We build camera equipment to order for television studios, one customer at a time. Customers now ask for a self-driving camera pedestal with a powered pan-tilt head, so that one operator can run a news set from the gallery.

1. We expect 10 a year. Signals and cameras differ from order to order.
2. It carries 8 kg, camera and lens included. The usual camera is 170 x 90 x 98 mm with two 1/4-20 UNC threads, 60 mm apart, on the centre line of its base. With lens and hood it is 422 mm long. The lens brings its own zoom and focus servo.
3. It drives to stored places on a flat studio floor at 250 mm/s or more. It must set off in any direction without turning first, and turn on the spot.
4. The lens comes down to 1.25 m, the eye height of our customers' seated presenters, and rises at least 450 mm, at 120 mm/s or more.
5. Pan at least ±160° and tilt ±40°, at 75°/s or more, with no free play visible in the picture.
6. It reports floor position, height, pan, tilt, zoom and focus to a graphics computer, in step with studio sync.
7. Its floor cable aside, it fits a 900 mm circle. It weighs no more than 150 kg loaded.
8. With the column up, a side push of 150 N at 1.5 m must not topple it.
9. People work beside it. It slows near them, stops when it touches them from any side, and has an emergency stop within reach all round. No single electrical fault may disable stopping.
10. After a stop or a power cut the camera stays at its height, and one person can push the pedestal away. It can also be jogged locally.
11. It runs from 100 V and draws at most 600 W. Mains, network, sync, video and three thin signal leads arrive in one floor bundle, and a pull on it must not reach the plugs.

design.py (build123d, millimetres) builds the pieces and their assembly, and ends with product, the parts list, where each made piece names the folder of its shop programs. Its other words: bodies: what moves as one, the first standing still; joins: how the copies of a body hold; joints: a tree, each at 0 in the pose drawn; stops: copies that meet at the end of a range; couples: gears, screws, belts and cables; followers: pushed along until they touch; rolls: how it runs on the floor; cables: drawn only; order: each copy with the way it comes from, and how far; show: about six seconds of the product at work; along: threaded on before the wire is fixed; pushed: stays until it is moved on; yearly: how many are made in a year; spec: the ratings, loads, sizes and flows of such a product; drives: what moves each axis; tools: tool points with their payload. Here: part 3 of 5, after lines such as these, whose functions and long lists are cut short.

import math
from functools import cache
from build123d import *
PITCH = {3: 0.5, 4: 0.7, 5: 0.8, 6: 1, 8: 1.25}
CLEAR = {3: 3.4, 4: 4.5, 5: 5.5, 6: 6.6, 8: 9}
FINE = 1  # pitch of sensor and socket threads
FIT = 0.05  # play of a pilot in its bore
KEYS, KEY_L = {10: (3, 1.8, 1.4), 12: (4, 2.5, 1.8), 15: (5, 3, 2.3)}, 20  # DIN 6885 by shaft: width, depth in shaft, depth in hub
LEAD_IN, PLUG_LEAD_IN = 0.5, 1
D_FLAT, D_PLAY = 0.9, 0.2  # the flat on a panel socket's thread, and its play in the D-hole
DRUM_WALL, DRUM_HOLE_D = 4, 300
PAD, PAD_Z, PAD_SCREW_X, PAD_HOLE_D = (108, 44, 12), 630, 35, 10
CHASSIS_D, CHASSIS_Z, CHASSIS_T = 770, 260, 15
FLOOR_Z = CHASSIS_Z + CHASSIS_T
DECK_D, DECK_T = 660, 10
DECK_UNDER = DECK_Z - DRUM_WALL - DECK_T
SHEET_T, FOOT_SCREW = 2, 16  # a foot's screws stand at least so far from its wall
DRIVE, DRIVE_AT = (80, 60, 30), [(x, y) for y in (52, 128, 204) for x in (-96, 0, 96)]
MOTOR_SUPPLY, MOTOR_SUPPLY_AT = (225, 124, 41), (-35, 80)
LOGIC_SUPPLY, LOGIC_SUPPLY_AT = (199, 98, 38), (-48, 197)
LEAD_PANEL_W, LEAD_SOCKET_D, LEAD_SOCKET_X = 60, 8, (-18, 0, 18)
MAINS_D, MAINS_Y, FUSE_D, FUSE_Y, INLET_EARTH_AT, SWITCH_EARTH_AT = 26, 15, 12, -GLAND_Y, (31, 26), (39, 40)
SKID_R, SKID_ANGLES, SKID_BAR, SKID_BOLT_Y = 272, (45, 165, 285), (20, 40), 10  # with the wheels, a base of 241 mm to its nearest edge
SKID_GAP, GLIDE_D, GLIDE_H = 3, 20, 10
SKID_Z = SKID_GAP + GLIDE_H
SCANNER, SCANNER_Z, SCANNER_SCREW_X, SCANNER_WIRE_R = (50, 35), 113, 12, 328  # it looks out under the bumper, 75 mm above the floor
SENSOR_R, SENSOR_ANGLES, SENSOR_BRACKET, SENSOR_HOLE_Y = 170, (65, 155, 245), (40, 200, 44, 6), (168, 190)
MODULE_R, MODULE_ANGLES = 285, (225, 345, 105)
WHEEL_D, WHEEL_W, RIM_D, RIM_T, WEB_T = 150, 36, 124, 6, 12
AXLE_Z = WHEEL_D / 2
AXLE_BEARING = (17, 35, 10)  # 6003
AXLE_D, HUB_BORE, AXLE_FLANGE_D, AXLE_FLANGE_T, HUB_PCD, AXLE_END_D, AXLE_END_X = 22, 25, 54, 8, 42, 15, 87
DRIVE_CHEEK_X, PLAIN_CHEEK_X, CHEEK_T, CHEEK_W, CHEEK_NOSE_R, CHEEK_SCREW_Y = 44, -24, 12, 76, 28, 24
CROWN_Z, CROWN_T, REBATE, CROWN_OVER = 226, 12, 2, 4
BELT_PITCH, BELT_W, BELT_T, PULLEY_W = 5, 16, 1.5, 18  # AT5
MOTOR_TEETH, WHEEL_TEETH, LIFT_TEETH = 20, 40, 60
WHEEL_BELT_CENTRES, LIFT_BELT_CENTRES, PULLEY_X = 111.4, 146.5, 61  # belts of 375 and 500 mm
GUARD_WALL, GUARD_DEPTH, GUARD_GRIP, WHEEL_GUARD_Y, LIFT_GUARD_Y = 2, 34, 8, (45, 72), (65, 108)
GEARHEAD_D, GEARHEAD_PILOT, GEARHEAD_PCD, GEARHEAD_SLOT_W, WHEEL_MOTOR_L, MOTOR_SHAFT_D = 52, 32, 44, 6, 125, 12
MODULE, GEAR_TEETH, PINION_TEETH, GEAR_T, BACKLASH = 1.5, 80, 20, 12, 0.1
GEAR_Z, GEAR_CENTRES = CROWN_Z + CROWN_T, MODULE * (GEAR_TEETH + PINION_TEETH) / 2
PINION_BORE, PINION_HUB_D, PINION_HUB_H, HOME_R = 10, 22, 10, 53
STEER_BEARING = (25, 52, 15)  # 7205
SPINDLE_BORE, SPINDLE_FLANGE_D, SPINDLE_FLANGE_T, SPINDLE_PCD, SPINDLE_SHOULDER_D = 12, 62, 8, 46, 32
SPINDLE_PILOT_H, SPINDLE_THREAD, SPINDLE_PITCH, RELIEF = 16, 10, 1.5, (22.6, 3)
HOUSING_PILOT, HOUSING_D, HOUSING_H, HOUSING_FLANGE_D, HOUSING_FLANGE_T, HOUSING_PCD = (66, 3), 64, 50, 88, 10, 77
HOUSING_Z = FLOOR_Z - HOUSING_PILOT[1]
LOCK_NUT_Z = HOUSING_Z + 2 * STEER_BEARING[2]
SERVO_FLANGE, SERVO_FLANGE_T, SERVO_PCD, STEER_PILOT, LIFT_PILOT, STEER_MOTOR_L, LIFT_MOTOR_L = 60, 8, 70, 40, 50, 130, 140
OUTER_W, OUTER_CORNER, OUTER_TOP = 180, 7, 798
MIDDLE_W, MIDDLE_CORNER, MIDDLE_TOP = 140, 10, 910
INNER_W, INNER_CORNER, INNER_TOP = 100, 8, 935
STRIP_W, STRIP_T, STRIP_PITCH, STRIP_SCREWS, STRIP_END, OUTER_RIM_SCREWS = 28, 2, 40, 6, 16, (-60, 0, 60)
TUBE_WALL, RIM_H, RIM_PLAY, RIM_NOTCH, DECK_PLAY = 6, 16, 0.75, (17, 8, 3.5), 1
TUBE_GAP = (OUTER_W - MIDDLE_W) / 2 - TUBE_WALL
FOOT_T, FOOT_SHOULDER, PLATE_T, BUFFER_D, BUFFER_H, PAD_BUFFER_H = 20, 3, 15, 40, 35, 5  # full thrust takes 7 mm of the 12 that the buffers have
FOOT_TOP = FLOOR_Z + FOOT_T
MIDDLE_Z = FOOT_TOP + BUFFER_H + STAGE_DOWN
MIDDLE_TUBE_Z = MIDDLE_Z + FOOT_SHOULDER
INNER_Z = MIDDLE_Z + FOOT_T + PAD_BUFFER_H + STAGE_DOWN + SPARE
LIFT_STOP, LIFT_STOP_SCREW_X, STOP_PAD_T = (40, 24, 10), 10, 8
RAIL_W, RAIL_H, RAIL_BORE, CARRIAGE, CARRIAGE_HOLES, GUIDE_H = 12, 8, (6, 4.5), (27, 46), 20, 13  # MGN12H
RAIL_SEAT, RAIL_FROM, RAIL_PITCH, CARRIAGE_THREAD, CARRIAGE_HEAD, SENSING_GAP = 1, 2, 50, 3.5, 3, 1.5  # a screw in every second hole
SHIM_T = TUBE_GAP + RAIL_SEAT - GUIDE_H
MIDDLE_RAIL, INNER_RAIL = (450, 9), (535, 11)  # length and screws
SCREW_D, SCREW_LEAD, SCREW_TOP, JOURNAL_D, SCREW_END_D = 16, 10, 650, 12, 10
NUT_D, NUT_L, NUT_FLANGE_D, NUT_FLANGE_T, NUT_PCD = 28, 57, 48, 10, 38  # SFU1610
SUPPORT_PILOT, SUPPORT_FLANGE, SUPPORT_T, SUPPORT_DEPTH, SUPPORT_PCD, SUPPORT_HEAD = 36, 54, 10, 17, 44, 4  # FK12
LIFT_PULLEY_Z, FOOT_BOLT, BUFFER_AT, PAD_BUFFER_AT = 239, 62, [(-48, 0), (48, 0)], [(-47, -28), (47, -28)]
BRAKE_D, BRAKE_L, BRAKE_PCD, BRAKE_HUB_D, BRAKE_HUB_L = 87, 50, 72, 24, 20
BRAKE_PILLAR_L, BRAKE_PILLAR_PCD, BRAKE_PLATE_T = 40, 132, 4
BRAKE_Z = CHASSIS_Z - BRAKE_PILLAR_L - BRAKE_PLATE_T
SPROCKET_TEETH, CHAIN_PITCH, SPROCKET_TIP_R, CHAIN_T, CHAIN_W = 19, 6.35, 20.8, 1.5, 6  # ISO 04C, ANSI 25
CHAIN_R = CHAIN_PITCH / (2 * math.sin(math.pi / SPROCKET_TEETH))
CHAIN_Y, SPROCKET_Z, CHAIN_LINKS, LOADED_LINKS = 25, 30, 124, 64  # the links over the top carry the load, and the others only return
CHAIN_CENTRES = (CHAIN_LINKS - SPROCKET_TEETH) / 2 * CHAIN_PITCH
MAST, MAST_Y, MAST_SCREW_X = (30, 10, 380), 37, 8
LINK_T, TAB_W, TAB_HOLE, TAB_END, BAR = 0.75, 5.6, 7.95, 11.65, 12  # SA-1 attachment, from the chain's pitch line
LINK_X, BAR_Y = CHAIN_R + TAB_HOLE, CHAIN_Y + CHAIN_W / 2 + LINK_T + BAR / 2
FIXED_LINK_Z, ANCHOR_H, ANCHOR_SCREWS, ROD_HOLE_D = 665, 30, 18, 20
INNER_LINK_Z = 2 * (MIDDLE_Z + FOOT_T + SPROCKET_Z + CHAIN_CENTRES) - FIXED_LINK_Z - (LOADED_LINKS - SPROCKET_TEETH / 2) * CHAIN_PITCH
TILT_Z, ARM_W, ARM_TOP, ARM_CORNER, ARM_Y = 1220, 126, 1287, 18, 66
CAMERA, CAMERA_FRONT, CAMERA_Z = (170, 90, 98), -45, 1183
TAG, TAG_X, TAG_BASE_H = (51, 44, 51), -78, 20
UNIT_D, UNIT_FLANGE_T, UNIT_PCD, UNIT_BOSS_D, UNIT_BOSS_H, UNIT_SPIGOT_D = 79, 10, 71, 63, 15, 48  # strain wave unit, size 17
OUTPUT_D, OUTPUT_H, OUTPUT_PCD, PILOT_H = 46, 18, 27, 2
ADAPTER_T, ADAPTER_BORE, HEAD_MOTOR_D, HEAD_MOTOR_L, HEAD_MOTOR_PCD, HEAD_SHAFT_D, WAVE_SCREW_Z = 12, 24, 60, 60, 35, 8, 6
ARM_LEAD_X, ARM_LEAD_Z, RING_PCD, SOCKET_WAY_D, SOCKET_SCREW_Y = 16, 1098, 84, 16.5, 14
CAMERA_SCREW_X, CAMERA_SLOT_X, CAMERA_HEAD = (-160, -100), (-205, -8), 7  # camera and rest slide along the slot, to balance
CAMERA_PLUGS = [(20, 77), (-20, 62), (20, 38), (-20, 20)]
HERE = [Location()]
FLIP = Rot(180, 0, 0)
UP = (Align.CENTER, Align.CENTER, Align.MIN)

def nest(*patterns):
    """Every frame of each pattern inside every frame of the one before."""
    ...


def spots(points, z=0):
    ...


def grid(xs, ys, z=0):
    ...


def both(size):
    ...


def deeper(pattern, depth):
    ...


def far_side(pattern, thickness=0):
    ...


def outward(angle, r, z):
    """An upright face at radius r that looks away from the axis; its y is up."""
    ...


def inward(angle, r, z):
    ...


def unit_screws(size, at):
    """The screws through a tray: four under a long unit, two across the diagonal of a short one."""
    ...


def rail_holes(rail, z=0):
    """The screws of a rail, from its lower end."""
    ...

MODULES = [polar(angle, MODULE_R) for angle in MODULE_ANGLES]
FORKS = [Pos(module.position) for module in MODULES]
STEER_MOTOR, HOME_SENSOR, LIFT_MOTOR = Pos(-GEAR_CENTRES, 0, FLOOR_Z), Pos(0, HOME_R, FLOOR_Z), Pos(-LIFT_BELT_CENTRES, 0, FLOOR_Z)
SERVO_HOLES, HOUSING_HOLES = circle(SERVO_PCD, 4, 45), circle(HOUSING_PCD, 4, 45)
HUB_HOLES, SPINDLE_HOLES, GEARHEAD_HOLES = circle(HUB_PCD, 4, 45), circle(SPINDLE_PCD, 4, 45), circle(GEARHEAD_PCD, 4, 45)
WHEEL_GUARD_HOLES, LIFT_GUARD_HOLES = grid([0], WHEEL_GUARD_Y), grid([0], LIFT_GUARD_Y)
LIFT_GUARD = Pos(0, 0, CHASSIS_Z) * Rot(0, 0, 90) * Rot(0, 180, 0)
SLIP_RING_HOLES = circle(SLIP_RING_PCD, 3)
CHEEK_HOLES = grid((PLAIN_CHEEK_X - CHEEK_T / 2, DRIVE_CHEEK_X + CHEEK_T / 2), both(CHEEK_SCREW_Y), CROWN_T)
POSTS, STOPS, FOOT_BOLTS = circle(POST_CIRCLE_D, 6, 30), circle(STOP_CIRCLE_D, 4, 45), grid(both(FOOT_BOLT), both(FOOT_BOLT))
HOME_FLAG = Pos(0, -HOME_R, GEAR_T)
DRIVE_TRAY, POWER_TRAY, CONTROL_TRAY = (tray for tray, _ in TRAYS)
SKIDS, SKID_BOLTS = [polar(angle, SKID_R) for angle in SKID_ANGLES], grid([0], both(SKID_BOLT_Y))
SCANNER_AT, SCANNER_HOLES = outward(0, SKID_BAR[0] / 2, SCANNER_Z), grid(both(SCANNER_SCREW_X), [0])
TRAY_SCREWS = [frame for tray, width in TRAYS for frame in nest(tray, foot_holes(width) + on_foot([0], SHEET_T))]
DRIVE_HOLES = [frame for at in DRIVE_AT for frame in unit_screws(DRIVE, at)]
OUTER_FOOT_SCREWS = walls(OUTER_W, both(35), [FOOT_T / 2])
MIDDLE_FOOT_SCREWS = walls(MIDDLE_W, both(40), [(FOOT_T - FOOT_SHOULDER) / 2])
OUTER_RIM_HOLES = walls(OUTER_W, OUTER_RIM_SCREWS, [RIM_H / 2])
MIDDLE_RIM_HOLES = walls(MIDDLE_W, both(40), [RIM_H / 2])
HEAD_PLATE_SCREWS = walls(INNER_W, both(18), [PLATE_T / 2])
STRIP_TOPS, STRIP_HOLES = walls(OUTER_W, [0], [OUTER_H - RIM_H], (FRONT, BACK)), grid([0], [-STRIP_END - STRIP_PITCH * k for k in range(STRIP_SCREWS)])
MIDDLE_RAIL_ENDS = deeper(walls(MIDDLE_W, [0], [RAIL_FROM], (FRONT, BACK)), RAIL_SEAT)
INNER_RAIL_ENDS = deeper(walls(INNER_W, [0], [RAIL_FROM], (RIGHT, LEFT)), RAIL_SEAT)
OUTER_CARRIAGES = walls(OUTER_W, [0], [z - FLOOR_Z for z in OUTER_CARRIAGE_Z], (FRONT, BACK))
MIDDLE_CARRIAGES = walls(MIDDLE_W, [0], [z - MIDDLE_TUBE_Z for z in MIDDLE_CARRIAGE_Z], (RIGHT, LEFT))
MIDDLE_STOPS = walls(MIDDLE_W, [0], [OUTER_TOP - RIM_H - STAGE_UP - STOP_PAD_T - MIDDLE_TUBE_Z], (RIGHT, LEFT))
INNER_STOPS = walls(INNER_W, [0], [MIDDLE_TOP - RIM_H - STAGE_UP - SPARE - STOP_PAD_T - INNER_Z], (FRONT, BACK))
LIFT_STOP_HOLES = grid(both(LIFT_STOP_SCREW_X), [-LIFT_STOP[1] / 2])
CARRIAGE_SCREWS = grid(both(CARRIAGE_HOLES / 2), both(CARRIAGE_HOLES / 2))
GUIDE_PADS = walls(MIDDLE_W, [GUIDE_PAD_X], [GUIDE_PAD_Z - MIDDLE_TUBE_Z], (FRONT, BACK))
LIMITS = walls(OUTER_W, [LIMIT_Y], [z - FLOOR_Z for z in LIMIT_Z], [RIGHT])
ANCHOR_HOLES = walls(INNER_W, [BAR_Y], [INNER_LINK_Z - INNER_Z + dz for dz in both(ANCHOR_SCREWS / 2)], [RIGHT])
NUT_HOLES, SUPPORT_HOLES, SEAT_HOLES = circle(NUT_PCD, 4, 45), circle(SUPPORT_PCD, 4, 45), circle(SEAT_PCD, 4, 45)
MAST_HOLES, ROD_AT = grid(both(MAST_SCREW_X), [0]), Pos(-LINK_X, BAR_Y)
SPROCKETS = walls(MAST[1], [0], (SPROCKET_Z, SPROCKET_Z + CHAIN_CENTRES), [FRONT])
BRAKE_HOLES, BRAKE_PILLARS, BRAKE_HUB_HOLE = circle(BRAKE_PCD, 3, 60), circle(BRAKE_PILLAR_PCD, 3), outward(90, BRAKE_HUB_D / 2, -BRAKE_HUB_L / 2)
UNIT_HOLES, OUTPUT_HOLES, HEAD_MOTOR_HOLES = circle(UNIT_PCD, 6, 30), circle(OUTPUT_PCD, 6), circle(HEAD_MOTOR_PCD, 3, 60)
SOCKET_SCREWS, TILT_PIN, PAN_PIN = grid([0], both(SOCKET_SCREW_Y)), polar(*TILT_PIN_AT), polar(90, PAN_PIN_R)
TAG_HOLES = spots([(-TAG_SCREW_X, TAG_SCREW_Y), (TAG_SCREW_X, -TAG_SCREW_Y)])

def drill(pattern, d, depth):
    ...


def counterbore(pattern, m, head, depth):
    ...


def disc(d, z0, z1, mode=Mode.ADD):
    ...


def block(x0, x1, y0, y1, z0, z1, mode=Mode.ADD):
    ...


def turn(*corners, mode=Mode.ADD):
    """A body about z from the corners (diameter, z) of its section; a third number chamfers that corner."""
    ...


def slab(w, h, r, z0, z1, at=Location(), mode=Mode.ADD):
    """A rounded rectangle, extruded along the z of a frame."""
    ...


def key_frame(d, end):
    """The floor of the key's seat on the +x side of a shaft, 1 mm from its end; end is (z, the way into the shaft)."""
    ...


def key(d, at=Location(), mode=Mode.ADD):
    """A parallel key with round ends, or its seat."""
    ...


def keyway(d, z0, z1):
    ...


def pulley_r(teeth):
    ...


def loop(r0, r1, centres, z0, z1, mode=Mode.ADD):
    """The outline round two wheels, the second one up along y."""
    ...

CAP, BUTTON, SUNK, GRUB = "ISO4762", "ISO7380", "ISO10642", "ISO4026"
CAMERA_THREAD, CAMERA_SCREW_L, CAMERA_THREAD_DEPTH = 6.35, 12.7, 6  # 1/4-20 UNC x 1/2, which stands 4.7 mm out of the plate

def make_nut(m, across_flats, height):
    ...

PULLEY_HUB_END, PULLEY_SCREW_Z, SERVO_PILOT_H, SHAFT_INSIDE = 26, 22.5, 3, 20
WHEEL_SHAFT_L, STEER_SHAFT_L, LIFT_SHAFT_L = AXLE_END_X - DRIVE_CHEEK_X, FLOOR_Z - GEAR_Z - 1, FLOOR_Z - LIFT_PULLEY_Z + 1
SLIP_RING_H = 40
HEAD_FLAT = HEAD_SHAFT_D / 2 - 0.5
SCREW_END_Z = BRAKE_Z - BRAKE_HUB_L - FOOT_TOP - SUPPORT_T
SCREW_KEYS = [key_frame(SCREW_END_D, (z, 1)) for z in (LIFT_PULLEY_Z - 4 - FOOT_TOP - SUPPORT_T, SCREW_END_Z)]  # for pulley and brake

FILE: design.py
@cache
def make_pulley(teeth, bore):
    r, hub_d = pulley_r(teeth), 2 * bore + 4 * (teeth > MOTOR_TEETH)
    with BuildPart() as pulley:
        with BuildSketch():
            Circle(r)
            with PolarLocations(r, teeth):
                Polygon((-1.1, -1.35), (0.1, -1.85), (0.1, 1.85), (-1.1, 1.35), align=None, mode=Mode.SUBTRACT)
        extrude(amount=PULLEY_W)
        disc(hub_d, PULLEY_W, PULLEY_HUB_END)
        if teeth == MOTOR_TEETH:
            disc(2 * r + 5, -1, 0)
        if teeth != WHEEL_TEETH:  # the lift's belt lies on this flange
            disc(2 * r + 5, PULLEY_W, PULLEY_W + 1)
        disc(bore, -1, PULLEY_HUB_END, Mode.SUBTRACT)
        keyway(bore, -1, PULLEY_HUB_END)
        drill([outward(90, hub_d / 2, PULLEY_SCREW_Z)], 4, hub_d / 2)
    return pulley.part


@cache
def make_belt(teeth, centres):
    # Its teeth are left off
    r0, r1, z0 = pulley_r(teeth), pulley_r(MOTOR_TEETH), (PULLEY_W - BELT_W) / 2
    with BuildPart() as belt:
        loop(r0 + BELT_T, r1 + BELT_T, centres, z0, z0 + BELT_W)
        loop(r0, r1, centres, z0, z0 + BELT_W, Mode.SUBTRACT)
    return belt.part


@cache
def make_key(d):
    with BuildPart() as parallel_key:
        key(d)
    return parallel_key.part


@cache
def make_motor_shaft(d, length):
    """From inside the motor, out along -z, with its key or its flat."""
    with BuildPart() as shaft:
        turn((0, SHAFT_INSIDE), (d - 0.02, SHAFT_INSIDE), (d - 0.02, -length, LEAD_IN), (0, -length))
        if d in KEYS:
            key(d, key_frame(d, (-length, 1)))
        else:
            block(HEAD_FLAT, d, -d, d, -length, -SERVO_PILOT_H - 1, Mode.SUBTRACT)
    return shaft.part


@cache
def make_wheel_motor():
    d, length = GEARHEAD_D, WHEEL_MOTOR_L
    with BuildPart() as motor:
        turn((0, -SERVO_PILOT_H), (GEARHEAD_PILOT - FIT, -SERVO_PILOT_H, LEAD_IN), (GEARHEAD_PILOT - FIT, 0), (d, 0, LEAD_IN), (d, 34), (d - 2, 34),
             (d - 2, 88), (d, 88), (d, 112), (d - 6, 112), (d - 6, length, 2), (0, length))
        disc(MOTOR_SHAFT_D + 0.1, -SERVO_PILOT_H, SHAFT_INSIDE, Mode.SUBTRACT)
        drill(far_side(GEARHEAD_HOLES), 5, 10)
        block(-6, 6, 0, d / 2 + 1, DRIVE_CHEEK_X - 6, DRIVE_CHEEK_X + 6)
    return motor.part


@cache
def make_flange_servo(pilot, shaft_d, body_d, length):
    with BuildPart() as motor:
        slab(SERVO_FLANGE, SERVO_FLANGE, 5, 0, SERVO_FLANGE_T)
        turn((0, -SERVO_PILOT_H), (pilot - FIT, -SERVO_PILOT_H, LEAD_IN), (pilot - FIT, 0), (body_d, 0), (body_d, 0.4 * length), (body_d - 3, 0.4 * length),
             (body_d - 3, 0.8 * length), (body_d, 0.8 * length), (body_d, length - 8, 2), (16, length - 8), (16, length), (0, length))
        disc(shaft_d + 0.1, -SERVO_PILOT_H, SHAFT_INSIDE, Mode.SUBTRACT)
        drill(deeper(SERVO_HOLES, -SERVO_FLANGE_T), CLEAR[5], SERVO_FLANGE_T)
    return motor.part


@cache
def make_slip_ring():
    with BuildPart() as stator:
        turn((SPINDLE_BORE, 0), (HOUSING_D - 2, 0), (HOUSING_D - 2, 3), (32, 3), (32, SLIP_RING_H, 2), (0, SLIP_RING_H), (0, 25), (SPINDLE_BORE, 25))
        drill(deeper(SLIP_RING_HOLES, -3), CLEAR[3], 3)
    return stator.part


@cache
def make_slip_ring_rotor():
    with BuildPart() as rotor:
        turn((0, -20), (SPINDLE_BORE - 0.1, -20, LEAD_IN), (SPINDLE_BORE - 0.1, 25), (0, 25))
    return rotor.part


@cache
def make_ball_screw():
    # z = 0 is the shoulder on the bearing unit
    shoulder = FOOT_TOP + SUPPORT_T
    end, nut_end = SCREW_END_Z, -SUPPORT_T - SUPPORT_DEPTH - 10
    with BuildPart() as screw:
        turn((0, end), (SCREW_END_D - 0.02, end, LEAD_IN), (SCREW_END_D - 0.02, nut_end), (JOURNAL_D, nut_end), (JOURNAL_D, 0),
             (SCREW_D, 0), (SCREW_D, SCREW_TOP - shoulder, 1), (0, SCREW_TOP - shoulder))
        for frame in SCREW_KEYS:
            key(SCREW_END_D, frame, Mode.SUBTRACT)
    return screw.part


@cache
def make_ball_nut():
    bore, top = SCREW_D + 0.1, NUT_L - NUT_FLANGE_T
    with BuildPart() as nut:
        turn((bore, -NUT_FLANGE_T), (NUT_FLANGE_D, -NUT_FLANGE_T), (NUT_FLANGE_D, 0), (NUT_D - FIT, 0), (NUT_D - FIT, top, LEAD_IN), (bore, top))
        drill(NUT_HOLES, CLEAR[5], NUT_FLANGE_T)
    return nut.part


@cache
def make_screw_brake():
    with BuildPart() as brake:
        turn((BRAKE_HUB_D + 0.1, -BRAKE_HUB_L - 1), (BRAKE_HUB_D + 0.1, 0), (BRAKE_D, 0, 1), (BRAKE_D, -36, 1), (50, -36), (50, -BRAKE_L, 1),
             (0, -BRAKE_L), (0, -BRAKE_HUB_L - 1))
        drill(BRAKE_HOLES, 4, 10)
    return brake.part


@cache
def make_brake_hub():
    with BuildPart() as hub:
        turn((SCREW_END_D, -BRAKE_HUB_L), (BRAKE_HUB_D, -BRAKE_HUB_L), (BRAKE_HUB_D, -1), (SCREW_END_D, -1, LEAD_IN))
        keyway(SCREW_END_D, -BRAKE_HUB_L, 0)
        drill([BRAKE_HUB_HOLE], 4, BRAKE_HUB_D / 2)
    return hub.part


@cache
def make_support_housing():
    with BuildPart() as housing:
        turn((22.1, -SUPPORT_DEPTH), (SUPPORT_PILOT - FIT, -SUPPORT_DEPTH, LEAD_IN), (SUPPORT_PILOT - FIT, 0), (SUPPORT_FLANGE, 0),
             (SUPPORT_FLANGE, SUPPORT_T), (22.1, SUPPORT_T))
        counterbore(deeper(SUPPORT_HOLES, -SUPPORT_T), 4, SUPPORT_HEAD, SUPPORT_T)
    return housing.part


@cache
def make_rail(length, count):
    # The holes that take no screw are left off
    holes = rail_holes((length, count), RAIL_H)
    with BuildPart() as rail:
        block(-RAIL_W / 2, RAIL_W / 2, 0, length, 0, RAIL_H)
        for x in both(RAIL_W / 2):
            block(x - 1, x + 1, 0, length, RAIL_H - 4, RAIL_H - 2, Mode.SUBTRACT)
        drill(holes, CLEAR[3], RAIL_H)
        drill(holes, *RAIL_BORE)
    return rail.part


@cache
def make_carriage():
    (width, length), floor, half, play = CARRIAGE, GUIDE_H - RAIL_H, RAIL_W / 2, 0.03
    with BuildPart() as carriage:
        Box(width, length, 10, align=UP)
        block(-half - play, half + play, -length, length, floor - play, floor + 2 + play, Mode.SUBTRACT)
        block(1 - half - play, half - 1 + play, -length, length, floor, GUIDE_H, Mode.SUBTRACT)
        block(-half - play, half + play, -length, length, floor + 4 - play, GUIDE_H, Mode.SUBTRACT)
        drill(far_side(CARRIAGE_SCREWS), 3, CARRIAGE_THREAD)
    return carriage.part


@cache
def make_sprocket():
    with BuildPart() as sprocket:
        with BuildSketch():
            Circle(SPROCKET_TIP_R)
            with PolarLocations(CHAIN_R + 0.5, SPROCKET_TEETH):
                Circle(2.2, mode=Mode.SUBTRACT)
        extrude(amount=1.4, both=True)
        disc(24, -3.5, 3.5)
        disc(12.1, -3.5, 3.5, Mode.SUBTRACT)
    return sprocket.part


@cache
def make_sprocket_race():
    mast = CHAIN_Y - MAST_Y + MAST[1] / 2
    with BuildPart() as race:
        turn((6.1, mast), (14, mast), (14, -3.6), (12, -3.6), (12, 3.6), (14, 3.6), (14, 5), (6.1, 5))
    return race.part


@cache
def make_chain():
    # Its links are drawn as one band
    outer, inner, half = SPROCKET_TIP_R + CHAIN_T, SPROCKET_TIP_R - 4, CHAIN_W / 2
    with BuildPart() as chain:
        loop(outer, outer, CHAIN_CENTRES, -half, half)
        loop(inner, inner, CHAIN_CENTRES, -half, half, Mode.SUBTRACT)
        loop(SPROCKET_TIP_R, SPROCKET_TIP_R, CHAIN_CENTRES, -1.6, 1.6, Mode.SUBTRACT)
    return chain.part


@cache
def make_attachment_link():
    # An outer plate of the chain with its tab; z = 0 lies on the anchor, and the chain is toward -x
    with BuildPart() as link:
        with BuildSketch():
            with Locations((-TAB_HOLE, 0)):
                SlotCenterToCenter(CHAIN_PITCH, 5, rotation=90)
                Rectangle(TAB_END, TAB_W, align=(Align.MIN, Align.CENTER))
            Circle(CLEAR[3] / 2, mode=Mode.SUBTRACT)
        extrude(amount=LINK_T)
    return link.part


@cache
def make_circular_spline():
    with BuildPart() as housing:
        turn((42.1, -UNIT_FLANGE_T - PILOT_H + 0.2), (UNIT_SPIGOT_D - FIT, -UNIT_FLANGE_T - PILOT_H + 0.2), (UNIT_SPIGOT_D - FIT, -UNIT_FLANGE_T),
             (UNIT_D, -UNIT_FLANGE_T), (UNIT_D, 0), (UNIT_BOSS_D - FIT, 0), (UNIT_BOSS_D - FIT, UNIT_BOSS_H, LEAD_IN),
             (OUTPUT_D + 0.05, UNIT_BOSS_H), (OUTPUT_D + 0.05, 0), (42.1, 0))
        drill(UNIT_HOLES, CLEAR[4], UNIT_FLANGE_T)
    return housing.part


@cache
def make_flexspline():
    with BuildPart() as output:
        turn((40, -UNIT_FLANGE_T), (42, -UNIT_FLANGE_T), (42, 0.1), (OUTPUT_D - FIT, 0.1), (OUTPUT_D - FIT, OUTPUT_H, 0.3), (0, OUTPUT_H), (0, 3), (40, 3))
        drill(deeper(OUTPUT_HOLES, -OUTPUT_H), 5, 10)
    return output.part


@cache
def make_wave_generator():
    with BuildPart() as wave:
        turn((HEAD_SHAFT_D, -18.5), (18, -18.5), (18, -9), (39.9, -9), (39.9, -2), (HEAD_SHAFT_D, -2))
        drill([outward(0, 9, -UNIT_FLANGE_T - WAVE_SCREW_Z)], 3, 9)
    return wave.part


@cache
def make_head_motor():
    d, length = HEAD_MOTOR_D, HEAD_MOTOR_L
    with BuildPart() as motor:
        turn((0, -SERVO_PILOT_H), (ADAPTER_BORE - FIT, -SERVO_PILOT_H, LEAD_IN), (ADAPTER_BORE - FIT, 0), (d, 0), (d, 32), (d - 3, 32),
             (d - 3, 48), (d - 8, 48), (d - 8, length, 1), (0, length))
        disc(HEAD_SHAFT_D + 0.1, -SERVO_PILOT_H, SHAFT_INSIDE, Mode.SUBTRACT)
        drill(far_side(HEAD_MOTOR_HOLES), 3, 7.5)
    return motor.part


# ---------------------------------------------------------------- bought electrics
SOCKET_FLANGE_T, SOCKET_H, PLUG_END = 3, 12, {LEAD_SOCKET_D: 30, 16: 68, 24: 78, MAINS_D: 78}
PANEL_NUTS, PANEL_NUT_H = {LEAD_SOCKET_D: 10, FUSE_D: 15, 16: 19, 24: 27, MAINS_D: 30}, 3  # across flats, by thread
TERMINAL_H, PROXIMITY_L, SMALL_PLUG_L, PAD_PLUG_L, STOP_BLOCK_H, FUSE_BEHIND = 8, 34, 38, 20, 44, 30


@cache
def make_unit(size):
    """A cased unit behind its tray, with a terminal strip on its face."""
    width, height, depth = size
    with BuildPart() as unit:
        slab(width, height, 2, -depth, 0)
        block(6 - width / 2, width / 2 - 6, -8, 8, -depth - TERMINAL_H, -depth)
        drill(deeper(unit_screws(size, (0, 0)), SHEET_T), 4, 8)
    return unit.part


@cache
def make_socket(d):
    with BuildPart() as socket:
        turn((0, -8), (d, -8, LEAD_IN), (d, 0), (d + 4, 0), (d + 4, SOCKET_FLANGE_T), (d, SOCKET_FLANGE_T), (d, SOCKET_H, LEAD_IN), (0, SOCKET_H))
        block(-d, d, d / 2 - D_FLAT, d, -8, 0, Mode.SUBTRACT)
    return socket.part


@cache
def make_flange_socket():
    with BuildPart() as socket:
        turn((0, -8), (16, -8, LEAD_IN), (16, SOCKET_H, LEAD_IN), (0, SOCKET_H))
        with BuildSketch():
            SlotOverall(2 * SOCKET_SCREW_Y + 10, 20, rotation=90)
        extrude(amount=SOCKET_FLANGE_T)
        drill(deeper(SOCKET_SCREWS, -SOCKET_FLANGE_T), CLEAR[3], SOCKET_FLANGE_T)
    return socket.part


@cache
def make_panel_nut(d):
    return make_nut(d, PANEL_NUTS[d], PANEL_NUT_H)


@cache
def make_lead_plug():
    d, end = LEAD_SOCKET_D, PLUG_END[LEAD_SOCKET_D]
    with BuildPart() as plug:
        turn((d, SOCKET_FLANGE_T + 1), (d + 4, SOCKET_FLANGE_T + 1, LEAD_IN), (d + 4, 16, LEAD_IN), (d + 1, 16), (d + 1, end, 1), (0, end), (0, SOCKET_H), (d, SOCKET_H))
    return plug.part


@cache
def make_plug(d):
    end, body, start = PLUG_END[d], 0.3 * d + 12, SOCKET_FLANGE_T + 1
    with BuildPart() as plug:
        turn((d, start), (d + 5, start, 1), (d + 5, 1.6 * d, 1), (body, 1.6 * d), (body, end - 12), (body - 3, end - 10),
             (body - 3, end, 1), (0, end), (0, SOCKET_H), (d, SOCKET_H))
    return plug.part


@cache
def make_camera_plug():
    with BuildPart() as plug:
        turn((10, 1), (14, 1, LEAD_IN), (14, 15, LEAD_IN), (11, 15), (11, 28), (9, 30), (9, SMALL_PLUG_L), (0, SMALL_PLUG_L), (0, 8), (10, 8))
    return plug.part


@cache
def make_threaded_barrel(inside, outside, d=12):
    """Sensors, switches, lamps and plugs that screw in by M8 x 1 up to their collar."""
    with BuildPart() as barrel:
        turn((0, -inside), (8, -inside, LEAD_IN), (8, 0), (d, 0), (d, 4), (8, 4), (8, outside, 1), (0, outside))
    return barrel.part


@cache
def make_fuse_holder():
    with BuildPart() as holder:
        turn((0, -FUSE_BEHIND), (10, -FUSE_BEHIND), (10, -10), (FUSE_D, -10), (FUSE_D, 0), (15, 0), (15, 3), (12, 3), (12, 10, 1), (0, 10))
        block(-FUSE_D, FUSE_D, FUSE_D / 2 - D_FLAT, FUSE_D, -10, 0, Mode.SUBTRACT)
    return holder.part


@cache
def make_scanner():
    # Its back lies on z = 0, and its optics hang under the case
    side, height = SCANNER
    with BuildPart() as scanner:
        slab(side, height, 3, 0, side)
        with Locations(Pos(0, -height / 2, side / 2) * Rot(90, 0, 0)):
            Cone(side / 2 - 2, side / 2 - 6, height, align=UP)
        drill(far_side(SCANNER_HOLES), 4, 12)
    return scanner.part


@cache
def make_floor_sensor():
    low, high = SENSOR_HOLE_Y
    with BuildPart() as sensor:
        slab(22, high - low + 22, 2, -14, 0, Pos(0, (low + high) / 2 + 4))
        drill(grid([0], SENSOR_HOLE_Y), 4, 8)
    return sensor.part

@cache
def make_main_switch():
    with BuildPart() as switch:
        block(-10.5, 10.5, -7.5, 7.5, 0, 2)
        block(-8.3, 8.3, -5, 5, 2, 4)
        block(-9.5, 9.5, -6.35, 6.35, -11, 0)
        block(-3.9, 3.9, -2.4, 2.4, -17, -11)
        block(-10, 10, -3, 3, -SHEET_T - 2, -SHEET_T)  # its catches
    return switch.part


@cache
def make_stop_base():
    # z = 0 is the top of the drum, and the base stands on the deck under it
    seat_z = -DRUM_WALL
    with BuildPart() as base:
        turn((0, seat_z - 16), (22, seat_z - 16), (22, seat_z), (40, seat_z), (40, 20, 3), (32, 20), (32, 24), (20.1, 24), (20.1, 6), (0, 6))
        with PolarLocations(20.5, 12):
            Cylinder(2, 18, align=UP, mode=Mode.SUBTRACT)
    return base.part


@cache
def make_push_button():
    with BuildPart() as button:
        turn((0, -16), (22, -16), (22, 0), (30, 0), (30, 14, 1), (24, 14), (24, 12), (0, 12))
    return button.part


@cache
def make_stop_head():
    with BuildPart() as head:
        with BuildSketch(Plane.XZ):
            with BuildLine():
                Polyline((21, 46), (21, 40), (13, 36), (12, 28), (10, 28), (10, 10), (0, 10), (0, 52))
                ThreePointArc((0, 52), (12, 50.5), (21, 46))
            make_face()
        revolve(axis=Axis.Z)
    return head.part


@cache
def make_stop_block():
    with BuildPart() as contacts:
        disc(36, -14, 0)
        slab(28, 28, 3, -STOP_BLOCK_H, -14)
        disc(22, -13, 0, Mode.SUBTRACT)
    return contacts.part


@cache
def make_pad_case():
    with BuildPart() as case:
        slab(PAD[0] + 4, PAD[1] + 4, 4, 0, PAD[2] - 1)
        drill(far_side(grid(both(PAD_SCREW_X), [0])), 3, 7)
    return case.part


@cache
def make_pad_face():
    with BuildPart() as face:
        slab(*PAD[:2], 2, 0, 1)
    return face.part


@cache
def make_cross_key():
    with BuildPart() as key:
        slab(22, 8, 1, 0, 3)
        slab(8, 22, 1, 0, 3)
    return key.part


@cache
def make_round_key():
    with BuildPart() as key:
        turn((0, 0), (9.5, 0), (9.5, 3, 0.8), (0, 3))
    return key.part


@cache
def make_bar_key():
    with BuildPart() as key:
        slab(30, 8, 3.5, 0, 2)
    return key.part


# ---------------------------------------------------------------- camera and lens, about the lens mount; the lens's z is its axis
CAMERA_LOW = CAMERA_Z - TILT_Z
CAMERA_SOCKETS = ([outward(180, CAMERA[0], CAMERA_LOW + z) * Pos(-y, 0) for y, z in CAMERA_PLUGS]
                  + [Pos(-54, -CAMERA[1] / 2 + 5, CAMERA_LOW + 16) * Rot(0, 90, 0)])
CAMERA_TAG = Pos(TAG_X - CAMERA_FRONT, 0, CAMERA_LOW + CAMERA[2])
CAMERA_HOLES = far_side(grid([x - CAMERA_FRONT for x in CAMERA_SCREW_X], [0], CAMERA_LOW))
MOUNT_D, MOUNT_H = 56, 6
BAYONET_D, ZOOM_RING, FOCUS_RING, HOOD_Z, HOOD = 42, (60, 70, 80, 115), (70, 82, 135, 184), 186, (122, 106, 66)


@cache
def make_camera():
    length, width, height = CAMERA
    with BuildPart() as camera:
        block(-length, 0, -width / 2, width / 2, CAMERA_LOW, CAMERA_LOW + height)
        fillet(camera.edges().filter_by(Axis.X), 3)
        slab(2 * 54, 20, 4, -13, 0, Pos(0, -width / 2, CAMERA_LOW + 16) * Rot(90, 0, 0), Mode.SUBTRACT)
        with Locations(*CAMERA_SOCKETS):
            Cylinder(5, 8, align=UP)
        with Locations(Rot(0, 90, 0)):  # 2/3 inch B4 mount
            Cylinder(MOUNT_D / 2, MOUNT_H, align=UP)
        drill([Rot(0, 90, 0) * Pos(0, 0, MOUNT_H)], BAYONET_D, 6)
        drill(CAMERA_HOLES, CAMERA_THREAD, CAMERA_THREAD_DEPTH)
        drill(nest(CAMERA_TAG, TAG_HOLES), 3, 8)
    return camera.part


@cache
def make_lens_barrel():
    (zoom, _, z0, z1), (focus, _, f0, f1) = ZOOM_RING, FOCUS_RING
    with BuildPart() as barrel:
        turn((0, 1), (BAYONET_D, 1), (BAYONET_D, MOUNT_H), (54, MOUNT_H), (54, MOUNT_H + 3), (48, MOUNT_H + 3), (48, 22), (60, 22, 1), (60, 58), (66, 58, 1), (66, z0),
             (zoom, z0), (zoom, z1), (72, z1), (72, f0), (focus, f0), (focus, f1), (80, f1), (80, f1 + 18), (72, f1 + 18), (72, f1 + 10), (0, f1 + 10))
    return barrel.part


@cache
def make_lock_ring():
    with BuildPart() as ring:
        turn((MOUNT_D, 1), (64, 1, 1), (64, MOUNT_H + 6, 1), (48.4, MOUNT_H + 6), (48.4, MOUNT_H + 3), (MOUNT_D, MOUNT_H + 3))
    return ring.part


@cache
def make_lens_ring(bore, d, z0, z1):
    with BuildPart() as ring:
        turn((bore + 0.1, z0 + 0.1), (d, z0 + 0.1, 1), (d, z1 - 0.1, 1), (bore + 0.1, z1 - 0.1))
        with Locations((0, 0, z0 + 6)), PolarLocations(d / 2, 36):
            Box(1.6, 2, z1 - z0 - 12, align=UP, mode=Mode.SUBTRACT)
    return ring.part


@cache
def make_lens_glass():
    with BuildPart() as glass:
        with BuildSketch(Plane.XZ):
            with BuildLine():
                Polyline((0, 7), (0, 0), (36, 0), (36, 2))
                ThreePointArc((36, 2), (18, 5.8), (0, 7))
            make_face()
        revolve(axis=Axis.Z)
    return glass.part


@cache
def make_lens_hood():
    width, height, length = HOOD
    with BuildPart() as hood:
        for wall, mode in ((0, Mode.ADD), (3, Mode.SUBTRACT)):
            for z, less, corner in ((14 + wall, 8, 34), (24, 2, 26), (length, 0, 16)):
                with BuildSketch(Plane.XY.offset(z)):
                    RectangleRounded(height - less - 2 * wall, width - 2 * less - 2 * wall, corner - wall)
            loft(ruled=True, mode=mode)
        turn((80, 0), (92, 0, 1), (92, 5), (97, 5, 1), (97, 14), (80, 14))
        disc(80, 0, 20, Mode.SUBTRACT)
    return hood.part


@cache
def make_lens_drive():
    # The servo unit with its hand strap; x is down here, as on the barrel
    with BuildPart() as drive:
        with BuildSketch(Plane.XZ.offset(28)):
            Polygon((15, 60), (-31, 60), (-25, 125), (6, 167), (30, 167), (60, 143), (56, 93), align=None)
        extrude(amount=54, dir=(0, -1, 0))
        fillet(drive.edges(), 9)
        disc(FOCUS_RING[1] + 0.4, 0, 200, Mode.SUBTRACT)
        block(-10, 10, -45, -30, ZOOM_RING[3] + 1, FOCUS_RING[2] - 1)
        disc(72, 0, 200, Mode.SUBTRACT)
        slab(34, 84, 8, 0, 8, Pos(14, -80, 120) * Rot(90, 0, 0))
        with Locations(Pos(52, -62, 113) * Rot(0, 90, 0)):
            Cylinder(4.5, 32, align=UP)
    return drive.part


# ---------------------------------------------------------------- parts list: what each piece is, what carries it, and where its copies stand
PIECES, AT, CARRIER, SCREW_SIZE = {}, {}, {}, {}
ALU, SHEET_ALU, TUBE_ALU, SHEET_STEEL = "aluminium 6061-T6", "aluminium 5052-H32", "aluminium 6063-T6", "steel DC01"
BRACKET_STEEL, PROXIMITY = "structural steel S355", "inductive proximity sensor M8, 24 V, range 3 mm on all metals"
BLACK, GLOSS_BLACK, ZINC, BRIGHT = "#1b1b1d paint", "#0e0f10 paint", "zinc steel", "chrome"


def listed(name, body, places, **words):
    PIECES[name], AT[name], CARRIER[name] = words, nest(places), body


def made(name, body, places, material, finish=None):
    listed(name, body, places, folder=name.lower().replace(" ", "_"), material=material, finish=finish or material)


def bought(name, body, places, what, finish="steel", **words):
    listed(name, body, places, bought=what, finish=finish, **words)


def screwed(name, body, places, standard, m, length, finish="blackened steel"):
    SCREW_SIZE[name] = standard, m, length
    bought(name, body, places, f"{standard} M{m}x{length}", finish)


def threads(pattern, d, depth, pitch=None, male=False):
    """Threads that run from each frame of a pattern down its z."""
    return [{"male": male, "d": d, "pitch": pitch or PITCH[d], "from": list(frame.position), "to": list((frame * Pos(0, 0, -depth)).position)}
            for frame in pattern]


def level(z):
    return Pos(0, 0, z)


def panel_nut(name, body, places, d, panel):
    bought(name, body, far_side(nest(places), panel), f"panel nut M{d} x 1", BRIGHT, material="brass C360", threads=threads([level(PANEL_NUT_H)], d, PANEL_NUT_H, FINE))


def socket_and_plug(name, body, places, d, keying, panel=None, finish=BRIGHT, rating="60 V 10 A"):
    """Each pair has a keying of its own. In a panel the socket has a D-hole and a nut; on a thick wall, a flange and two screws."""
    what = f"M{d} x 1, {rating}, {keying}"
    bought(f"{name} socket", body, places, f"keyed round {'panel' if panel else 'flange'} socket {what}", BRIGHT, material="brass C360", grams=d,
           threads=threads(HERE, d, 8, FINE, True) * bool(panel) + threads([level(SOCKET_H)], d, SOCKET_H - SOCKET_FLANGE_T, FINE, True))
    bought(f"{name} plug", body, places, f"keyed round cable plug with cord grip {what}", finish, material="zinc", grams=d * d // 6,
           threads=threads([level(SOCKET_H)], d, SOCKET_H - SOCKET_FLANGE_T - 1, FINE))
    if panel:
        panel_nut(f"{name} socket nut", body, places, d, panel)
    else:
        screwed(f"{name} socket screw", body, nest(places, deeper(SOCKET_SCREWS, -SOCKET_FLANGE_T)), BUTTON, 3, 8)


def barrel(name, body, places, what, inside, finish=BRIGHT):
    bought(name, body, places, what, finish, material="brass C360", threads=threads(HERE, 8, inside, FINE, True))


def grommet(name, body, places, d, wall):
    bought(name, body, places, f"rubber grommet {d} x {wall}", "black rubber", material="rubber EPDM")


def cased(name, tray, size, places, what, grams, finish="aluminium"):
    bought(name, "base", nest(tray, spots(places)), what, finish, material=SHEET_ALU, grams=grams,
           threads=threads(deeper(unit_screws(size, (0, 0)), SHEET_T), 4, 8))


# Frame
made("Chassis", "base", level(CHASSIS_Z), ALU)
made("Post", "base", nest(level(FLOOR_Z), POSTS), "mild steel S235", ZINC)
screwed("Post bolt", "base", far_side(nest(level(CHASSIS_Z), POSTS)), CAP, 8, 30)
made("Deck", "base", level(DECK_UNDER), ALU)
screwed("Deck screw", "base", nest(level(DECK_UNDER + DECK_T), POSTS), SUNK, 8, 20)
made("Skid leg", "base", nest(SKIDS, level(SKID_Z)), "mild steel S235", BLACK)
screwed("Skid bolt", "base", nest(SKIDS, level(FLOOR_Z), SKID_BOLTS), CAP, 8, 30)
bought("Skid glide", "base", far_side(AT["Skid leg"]), f"acetal machine glide {GLIDE_D} x {GLIDE_H} with steel stud M8", "black plastic", material="acetal (POM)",
       threads=threads(HERE, 8, 16, male=True))
bought("Scanner", "base", nest(SKIDS, SCANNER_AT), "laser area scanner 24 V 4 W, 270 degrees, with two zone outputs", "black plastic", material="PC", grams=130,
       threads=threads(far_side(SCANNER_HOLES), 4, 12))
screwed("Scanner screw", "base", nest(AT["Scanner"], far_side(SCANNER_HOLES, SKID_BAR[0])), CAP, 4, 30)

# Wheel modules
AXLE = Pos(0, 0, AXLE_Z) * Rot(0, 90, 0)
DRIVE_CHEEK, PLAIN_CHEEK = inward(0, DRIVE_CHEEK_X, AXLE_Z), inward(180, -PLAIN_CHEEK_X, AXLE_Z)
WHEEL_MOTOR = DRIVE_CHEEK * Pos(0, WHEEL_BELT_CENTRES)
WHEEL_PULLEY = DRIVE_CHEEK * level(DRIVE_CHEEK_X - PULLEY_X) * Rot(0, 180, 0)
MOTOR_PULLEY = WHEEL_MOTOR * level(DRIVE_CHEEK_X - PULLEY_X) * FLIP
AXLE_BEARINGS = nest(FORKS, deeper([DRIVE_CHEEK, PLAIN_CHEEK], AXLE_BEARING[2]))
STEER_BEARINGS = nest(MODULES, [level(HOUSING_Z + k * STEER_BEARING[2]) for k in range(2)])
PINIONS = [module * STEER_MOTOR * Rot(0, 0, (180 + (angle + 180) * GEAR_TEETH) / PINION_TEETH) for module, angle in zip(MODULES, MODULE_ANGLES)]
SLIP_RINGS = nest(MODULES, level(HOUSING_Z + HOUSING_H))
WHEEL_SERVO = "brushless servo gearmotor 48 V 100 W, planetary gearhead 25:1, with 0.3 N m brake, encoder and keyed shaft"
STEER_SERVO = "brushless servo gearmotor 48 V 50 W, planetary gearhead 25:1, with encoder and keyed shaft"
SLIP_RING, ANGULAR = "capsule slip ring, 12 ways, 5 A", "angular contact ball bearing 7205"


def set_screw(d, z):
    """An M4 x 6 that keeps a keyed hub in its place along the shaft."""
    return outward(90, d / 2 + 6, z)


def keyed(name, body, places, d):
    bought(name, body, places, f"parallel key DIN 6885 A {KEYS[d][0]} x {KEYS[d][0]} x {KEY_L}")


def pulley(name, body, places, teeth, bore):
    bought(name, body, places, f"timing pulley AT5 for a {BELT_W} mm belt, {teeth} teeth, bore {bore} with keyway", "aluminium", material=ALU,
           threads=threads([outward(90, bore + 2 * (teeth > MOTOR_TEETH), PULLEY_SCREW_Z)], 4, bore / 2 + 2 * (teeth > MOTOR_TEETH)))


made("Crown", "fork", nest(FORKS, level(CROWN_Z)), ALU)
made("Drive cheek", "fork", nest(FORKS, DRIVE_CHEEK), ALU)
made("Plain cheek", "fork", nest(FORKS, PLAIN_CHEEK), ALU)
screwed("Cheek screw", "fork", nest(FORKS, level(CROWN_Z), deeper(CHEEK_HOLES, 6.5)), CAP, 6, 16)
bought("Axle bearing outer ring", "fork", AXLE_BEARINGS, "BEARING 6003")
bought("Axle bearing inner ring", "wheel", AXLE_BEARINGS, "BEARING 6003")
made("Axle", "wheel", nest(FORKS, AXLE), "steel C45", "blackened steel")
made("Hub", "wheel", nest(FORKS, AXLE), ALU, BLACK)
bought("Tyre", "wheel", nest(FORKS, AXLE), "polyurethane tread 150 x 36, bore 124, for bonding", "black rubber", material="TPU")
screwed("Hub screw", "wheel", nest(FORKS, AXLE, far_side(HUB_HOLES, WEB_T / 2)), CAP, 5, 20)
keyed("Axle key", "wheel", nest(FORKS, AXLE, key_frame(AXLE_END_D, (AXLE_END_X, -1))), AXLE_END_D)
pulley("Wheel pulley", "wheel", nest(FORKS, AXLE, level(PULLEY_X)), WHEEL_TEETH, AXLE_END_D)
screwed("Wheel pulley screw", "wheel", nest(FORKS, AXLE, set_screw(AXLE_END_D - FIT, PULLEY_X + PULLEY_SCREW_Z)), GRUB, 4, 6)
bought("Wheel motor", "fork", nest(FORKS, WHEEL_MOTOR), WHEEL_SERVO, BLACK, grams=1550, threads=threads(far_side(GEARHEAD_HOLES), 5, 10))
bought("Wheel motor shaft", "wheel rotor", nest(FORKS, WHEEL_MOTOR), WHEEL_SERVO)
screwed("Wheel motor screw", "fork", nest(FORKS, WHEEL_MOTOR, far_side(GEARHEAD_HOLES, CHEEK_T)), BUTTON, 5, 20)
pulley("Motor pulley", "wheel rotor", nest(FORKS, MOTOR_PULLEY), MOTOR_TEETH, MOTOR_SHAFT_D)
screwed("Motor pulley screw", "wheel rotor", nest(FORKS, MOTOR_PULLEY, set_screw(MOTOR_SHAFT_D, PULLEY_SCREW_Z)), GRUB, 4, 6)
bought("Wheel belt", "fork", nest(FORKS, WHEEL_PULLEY), "toothed belt 16 AT5 / 375, high-strength steel cord", "black rubber", material="TPU")
made("Wheel guard", "fork", nest(FORKS, DRIVE_CHEEK * level(-CHEEK_T) * Rot(0, 180, 0)), "PA12", "black plastic")
screwed("Wheel guard screw", "fork", nest(AT["Wheel guard"], deeper(WHEEL_GUARD_HOLES, -GUARD_GRIP)), CAP, 4, 16)
made("Steering gear", "fork", nest(FORKS, level(GEAR_Z)), "steel C45", "blackened steel")
made("Spindle", "fork", nest(FORKS, level(GEAR_Z + GEAR_T)), "steel C45")
PIECES["Spindle"]["threads"] = threads([level(LOCK_NUT_Z + SPINDLE_THREAD - GEAR_Z - GEAR_T)], STEER_BEARING[0], SPINDLE_THREAD, SPINDLE_PITCH, True)
screwed("Spindle screw", "fork", nest(FORKS, level(GEAR_Z + GEAR_T + SPINDLE_FLANGE_T), SPINDLE_HOLES), SUNK, 5, 30)
made("Steering housing", "base", nest(MODULES, level(HOUSING_Z)), ALU)
screwed("Housing screw", "base", nest(MODULES, level(FLOOR_Z + HOUSING_FLANGE_T), HOUSING_HOLES), CAP, 5, 20)
bought("Steering bearing outer ring", "base", STEER_BEARINGS, ANGULAR, grams=90)
bought("Steering bearing inner ring", "fork", STEER_BEARINGS, ANGULAR, grams=40)
bought("Spindle nut", "fork", nest(FORKS, level(LOCK_NUT_Z)), "self-locking bearing nut M25 x 1.5", threads=threads([level(8.2)], STEER_BEARING[0], 8.2, SPINDLE_PITCH))
bought("Slip ring", "base", SLIP_RINGS, SLIP_RING, "black plastic", material="PBT-GF30", grams=90)
bought("Slip ring rotor", "fork", SLIP_RINGS, SLIP_RING, "black plastic", material="PBT-GF30", grams=20)
screwed("Slip ring screw", "base", nest(SLIP_RINGS, deeper(SLIP_RING_HOLES, -3)), CAP, 3, 8)
bought("Steering motor", "base", nest(MODULES, STEER_MOTOR), STEER_SERVO, BLACK, grams=1100)
bought("Steering motor shaft", "steering rotor", PINIONS, STEER_SERVO)
screwed("Steering motor screw", "base", nest(MODULES, STEER_MOTOR, deeper(SERVO_HOLES, -SERVO_FLANGE_T)), CAP, 5, 20)
made("Steering pinion", "steering rotor", deeper(PINIONS, STEER_SHAFT_L), "steel C45", "blackened steel")
screwed("Pinion screw", "steering rotor", nest(AT["Steering pinion"], set_screw(PINION_BORE, GEAR_T + PINION_HUB_H / 2)), GRUB, 4, 6)
screwed("Home flag", "fork", nest(FORKS, level(GEAR_Z) * HOME_FLAG), CAP, 5, 20)
bought("Home flag nut", "fork", far_side(AT["Home flag"], GEAR_T), "ISO7040 M5")
HOME_REACH, LIMIT_REACH = FLOOR_Z - GEAR_Z - GEAR_T - 5 - SENSING_GAP, TUBE_WALL + TUBE_GAP - SENSING_GAP
barrel("Home sensor", "base", nest(MODULES, HOME_SENSOR), PROXIMITY, HOME_REACH)

# Column
OUTER, MIDDLE_FOOT, MIDDLE, INNER = level(FLOOR_Z), level(MIDDLE_Z), level(MIDDLE_TUBE_Z), level(INNER_Z)
MAST_AT = Pos(0, MAST_Y, MIDDLE_Z + FOOT_T)
SPROCKET_AXES = nest(MAST_AT, deeper(SPROCKETS, CHAIN_Y - MAST_Y + MAST[1] / 2))
LINKS = [Pos(x, BAR_Y - BAR / 2, z + dz) * Rot(90, 0, turned)
         for x, z, turned in ((-LINK_X, FIXED_LINK_Z, 180), (LINK_X, INNER_LINK_Z, 0)) for dz in both(CHAIN_PITCH)]
LIFT_STOPS, BRAKE = nest(MIDDLE, MIDDLE_STOPS) + nest(INNER, INNER_STOPS), level(BRAKE_Z)
LIFT_PULLEY, LIFT_MOTOR_PULLEY = level(LIFT_PULLEY_Z + PULLEY_W) * FLIP, LIFT_MOTOR * level(LIFT_PULLEY_Z - FLOOR_Z)
LIFT_SERVO = "brushless servo motor 48 V 200 W with 1.3 N m brake, multi-turn absolute encoder and keyed shaft"
BALL_SCREW, SUPPORT = "ball screw 16 x 10 with flanged nut", "screw support unit FK12 with paired angular contact bearings"
IDLER = "idler sprocket 04C, 19 teeth, with ball bearing"
SCREW_BRAKE = "spring-applied brake 24 V 20 W, 4 N m, with splined hub and encoder"

made("Column foot", "base", OUTER, ALU)
screwed("Column bolt", "base", far_side(nest(level(CHASSIS_Z), FOOT_BOLTS)), CAP, 8, 30)
made("Outer tube", "base", OUTER, TUBE_ALU, BLACK)
screwed("Outer foot screw", "base", nest(OUTER, OUTER_FOOT_SCREWS), BUTTON, 5, 16)
made("Outer rim", "base", level(OUTER_TOP - RIM_H), ALU, BLACK)
screwed("Outer rim screw", "base", nest(AT["Outer rim"], OUTER_RIM_HOLES), SUNK, 4, 12, "stainless steel")
made("Rail strip", "base", nest(OUTER, STRIP_TOPS), "stainless steel 304")
screwed("Strip screw", "base", nest(OUTER, STRIP_TOPS, deeper(STRIP_HOLES, -STRIP_T)), BUTTON, 4, 6, "stainless steel")
# A rail lies in a milled bed on the outside of the tube that moves, and its carriages stay in the tube round it
for guided, guiding, fixed, rail_ends, frames, rail in (
        ("Middle", "Outer", "base", nest(MIDDLE, MIDDLE_RAIL_ENDS), nest(OUTER, OUTER_CARRIAGES), MIDDLE_RAIL),
        ("Inner", "Middle", "middle", nest(INNER, INNER_RAIL_ENDS), nest(MIDDLE, MIDDLE_CARRIAGES), INNER_RAIL)):
    guide = f"linear guide MGN12H, rail {rail[0]} long, with two sealed carriages"
    bought(f"{guided} rail", guided.lower(), rail_ends, guide)
    screwed(f"{guided} rail screw", guided.lower(), nest(rail_ends, rail_holes(rail, RAIL_H - RAIL_BORE[1])), CAP, 3, 8)
    bought(f"{guiding} carriage", fixed, far_side(frames, TUBE_WALL + SHIM_T), guide, grams=54, threads=threads(far_side(CARRIAGE_SCREWS), 3, CARRIAGE_THREAD))
    screwed(f"{guiding} carriage screw", fixed, nest(frames, deeper(CARRIAGE_SCREWS, CARRIAGE_HEAD)), CAP, 3, 8)
made("Carriage shim", ["base", "middle"], far_side(nest(OUTER, OUTER_CARRIAGES) + nest(MIDDLE, MIDDLE_CARRIAGES), TUBE_WALL), "stainless steel 304")
made("Lift stop", ["middle", "inner"], LIFT_STOPS, "mild steel S235", ZINC)
screwed("Lift stop screw", ["middle", "inner"], nest(LIFT_STOPS, deeper(LIFT_STOP_HOLES, -LIFT_STOP[2])), SUNK, 5, 16)
made("Lift stop pad", ["middle", "inner"], nest(LIFT_STOPS, level(LIFT_STOP[2] / 2 + 0.5) * Rot(-90, 0, 0)), "rubber EPDM", "black rubber")
barrel("Limit sensor", "base", nest(OUTER, LIMITS), PROXIMITY, LIMIT_REACH)
bought("Buffer", "base", spots(BUFFER_AT, FOOT_TOP), f"rubber buffer {BUFFER_D} x {BUFFER_H}, 180 N/mm, with stud M8", "black rubber", material="rubber NR",
       threads=threads(HERE, 8, 18, male=True))
bought("Support housing", "base", level(FOOT_TOP), SUPPORT, "blackened steel", grams=200)
bought("Support inner rings", "lift screw", level(FOOT_TOP - SUPPORT_DEPTH), SUPPORT, grams=50)
screwed("Support screw", "base", nest(level(FOOT_TOP + SUPPORT_T - SUPPORT_HEAD), SUPPORT_HOLES), CAP, 4, 16)
bought("Ball screw", "lift screw", level(FOOT_TOP + SUPPORT_T), BALL_SCREW, threads=threads([level(-SUPPORT_T - SUPPORT_DEPTH)], JOURNAL_D, 10, FINE, True))
bought("Ball nut", "middle", MIDDLE_FOOT, BALL_SCREW)
bought("Screw lock nut", "lift screw", level(FOOT_TOP - SUPPORT_DEPTH) * FLIP, "self-locking bearing nut M12 x 1", threads=threads([level(5.4)], JOURNAL_D, 5.4, FINE))
bought("Ball nut screw", "middle", nest(MIDDLE_FOOT, far_side(NUT_HOLES)), "shoulder screw ISO 7379 4 x 10, thread M3", "blackened steel", threads=threads(HERE, 3, 7, male=True))
keyed("Screw key", "lift screw", nest(level(FOOT_TOP + SUPPORT_T), SCREW_KEYS), SCREW_END_D)
pulley("Lift pulley", "lift screw", LIFT_PULLEY, LIFT_TEETH, SCREW_END_D)
screwed("Lift pulley screw", "lift screw", LIFT_PULLEY * set_screw(SCREW_END_D, PULLEY_SCREW_Z), GRUB, 4, 6)
bought("Lift motor", "base", LIFT_MOTOR, LIFT_SERVO, BLACK, grams=1650)
bought("Lift motor shaft", "lift rotor", LIFT_MOTOR, LIFT_SERVO)
bought("Lift motor washer", "base", nest(LIFT_MOTOR, deeper(SERVO_HOLES, -SERVO_FLANGE_T)), "ISO7089 M4")
screwed("Lift motor screw", "base", deeper(AT["Lift motor washer"], -0.8), CAP, 4, 20)
pulley("Lift motor pulley", "lift rotor", LIFT_MOTOR_PULLEY, MOTOR_TEETH, MOTOR_SHAFT_D)
screwed("Lift motor pulley screw", "lift rotor", LIFT_MOTOR_PULLEY * set_screw(MOTOR_SHAFT_D, PULLEY_SCREW_Z), GRUB, 4, 6)
bought("Lift belt", "base", level(LIFT_PULLEY_Z) * Rot(0, 0, 90), "toothed belt 16 AT5 / 500, high-strength steel cord", "black rubber", material="TPU")
made("Lift guard", "base", LIFT_GUARD, "PA12", "black plastic")
screwed("Lift guard screw", "base", nest(LIFT_GUARD, deeper(LIFT_GUARD_HOLES, -GUARD_GRIP)), CAP, 4, 16)
bought("Brake pillar", "base", far_side(nest(level(CHASSIS_Z), BRAKE_PILLARS)), f"hexagon pillar M5 x {BRAKE_PILLAR_L}, male and female",
       threads=threads(HERE, 5, 6, male=True) + threads([level(BRAKE_PILLAR_L)], 5, 10))
made("Brake plate", "base", BRAKE, BRACKET_STEEL, ZINC)
screwed("Brake plate screw", "base", far_side(nest(BRAKE, BRAKE_PILLARS)), CAP, 5, 12)
bought("Screw brake", "base", BRAKE, SCREW_BRAKE, "blackened steel", grams=1100, threads=threads(BRAKE_HOLES, 4, 10))
bought("Brake hub", "lift screw", BRAKE, SCREW_BRAKE, grams=55, threads=threads([BRAKE_HUB_HOLE], 4, (BRAKE_HUB_D - SCREW_END_D) / 2))
screwed("Brake hub screw", "lift screw", BRAKE * set_screw(SCREW_END_D, -BRAKE_HUB_L / 2), GRUB, 4, 6)
screwed("Brake screw", "base", nest(BRAKE, deeper(BRAKE_HOLES, -BRAKE_PLATE_T)), BUTTON, 4, 12)
made("Anchor rod", "base", level(FOOT_TOP) * ROD_AT, "mild steel S235", ZINC)
screwed("Rod screw", "base", OUTER * ROD_AT * level(7) * FLIP, CAP, 6, 25)
made("Middle foot", "middle", MIDDLE_FOOT, ALU)
made("Middle tube", "middle", MIDDLE, TUBE_ALU, "#2b2a25 paint")
screwed("Middle foot screw", "middle", nest(MIDDLE, MIDDLE_FOOT_SCREWS), SUNK, 4, 16)
made("Middle rim", "middle", level(MIDDLE_TOP - RIM_H), ALU, BLACK)
screwed("Middle rim screw", "middle", nest(AT["Middle rim"], MIDDLE_RIM_HOLES), SUNK, 4, 12)
made("Guide pad", "middle", far_side(nest(MIDDLE, GUIDE_PADS), TUBE_WALL), "acetal (POM)", "white plastic")
screwed("Guide pad screw", "middle", nest(MIDDLE, GUIDE_PADS), SUNK, 4, 16, "stainless steel")
bought("Pad buffer", "middle", far_side(spots(PAD_BUFFER_AT, MIDDLE_Z + FOOT_T)), "FOOT 12x5", "black rubber")
made("Chain mast", "middle", MAST_AT, "mild steel S235", ZINC)
screwed("Mast screw", "middle", nest(MAST_AT, far_side(MAST_HOLES, FOOT_T)), CAP, 5, 30)
bought("Sprocket race", "middle", SPROCKET_AXES, IDLER)
bought("Sprocket", ["lower sprocket", "upper sprocket"], SPROCKET_AXES, IDLER)
screwed("Sprocket screw", "middle", deeper(SPROCKET_AXES, -5), BUTTON, 6, 20)
bought("Chain", "middle", SPROCKET_AXES[0], f"roller chain 04C, {CHAIN_LINKS} links", "blackened steel", grams=120)
bought("Attachment link", ["base", "inner"], LINKS, "connecting link 04C (ANSI 25) with straight attachment SA-1", "blackened steel")
screwed("Link screw", ["base", "inner"], deeper(LINKS, -LINK_T), CAP, 3, 10)
made("Chain anchor", "inner", Pos(0, BAR_Y, INNER_LINK_Z), ALU)
screwed("Anchor screw", "inner", nest(INNER, ANCHOR_HOLES), SUNK, 4, 16)
made("Inner tube", "inner", INNER, TUBE_ALU, BLACK)
made("Head plate", "inner", level(INNER_TOP - PLATE_T), ALU)
screwed("Head plate screw", "inner", nest(AT["Head plate"], HEAD_PLATE_SCREWS), SUNK, 4, 16)

# Electrics under the drum
made("Drive tray", "base", DRIVE_TRAY, SHEET_STEEL, ZINC)
made("Power tray", "base", POWER_TRAY, SHEET_STEEL, ZINC)
made("Control tray", "base", CONTROL_TRAY, SHEET_STEEL, ZINC)
screwed("Tray screw", "base", TRAY_SCREWS, CAP, 5, 12)
cased("Servo drive", DRIVE_TRAY, DRIVE, DRIVE_AT, "servo drive 48 V 10 A, 20 A peak, EtherCAT, with 24 V logic input, safe torque off and brake output", 350, BLACK)
screwed("Drive screw", "base", nest(DRIVE_TRAY, DRIVE_HOLES), BUTTON, 4, 8)
cased("Motor supply", POWER_TRAY, MOTOR_SUPPLY, [MOTOR_SUPPLY_AT], "enclosed power supply 100-240 V to 48 V 600 W, fused, with fan", 1300)
cased("Logic supply", POWER_TRAY, LOGIC_SUPPLY, [LOGIC_SUPPLY_AT], "enclosed power supply 100-240 V to 24 V 6.5 A and 12 V 3.7 A, fused", 700)
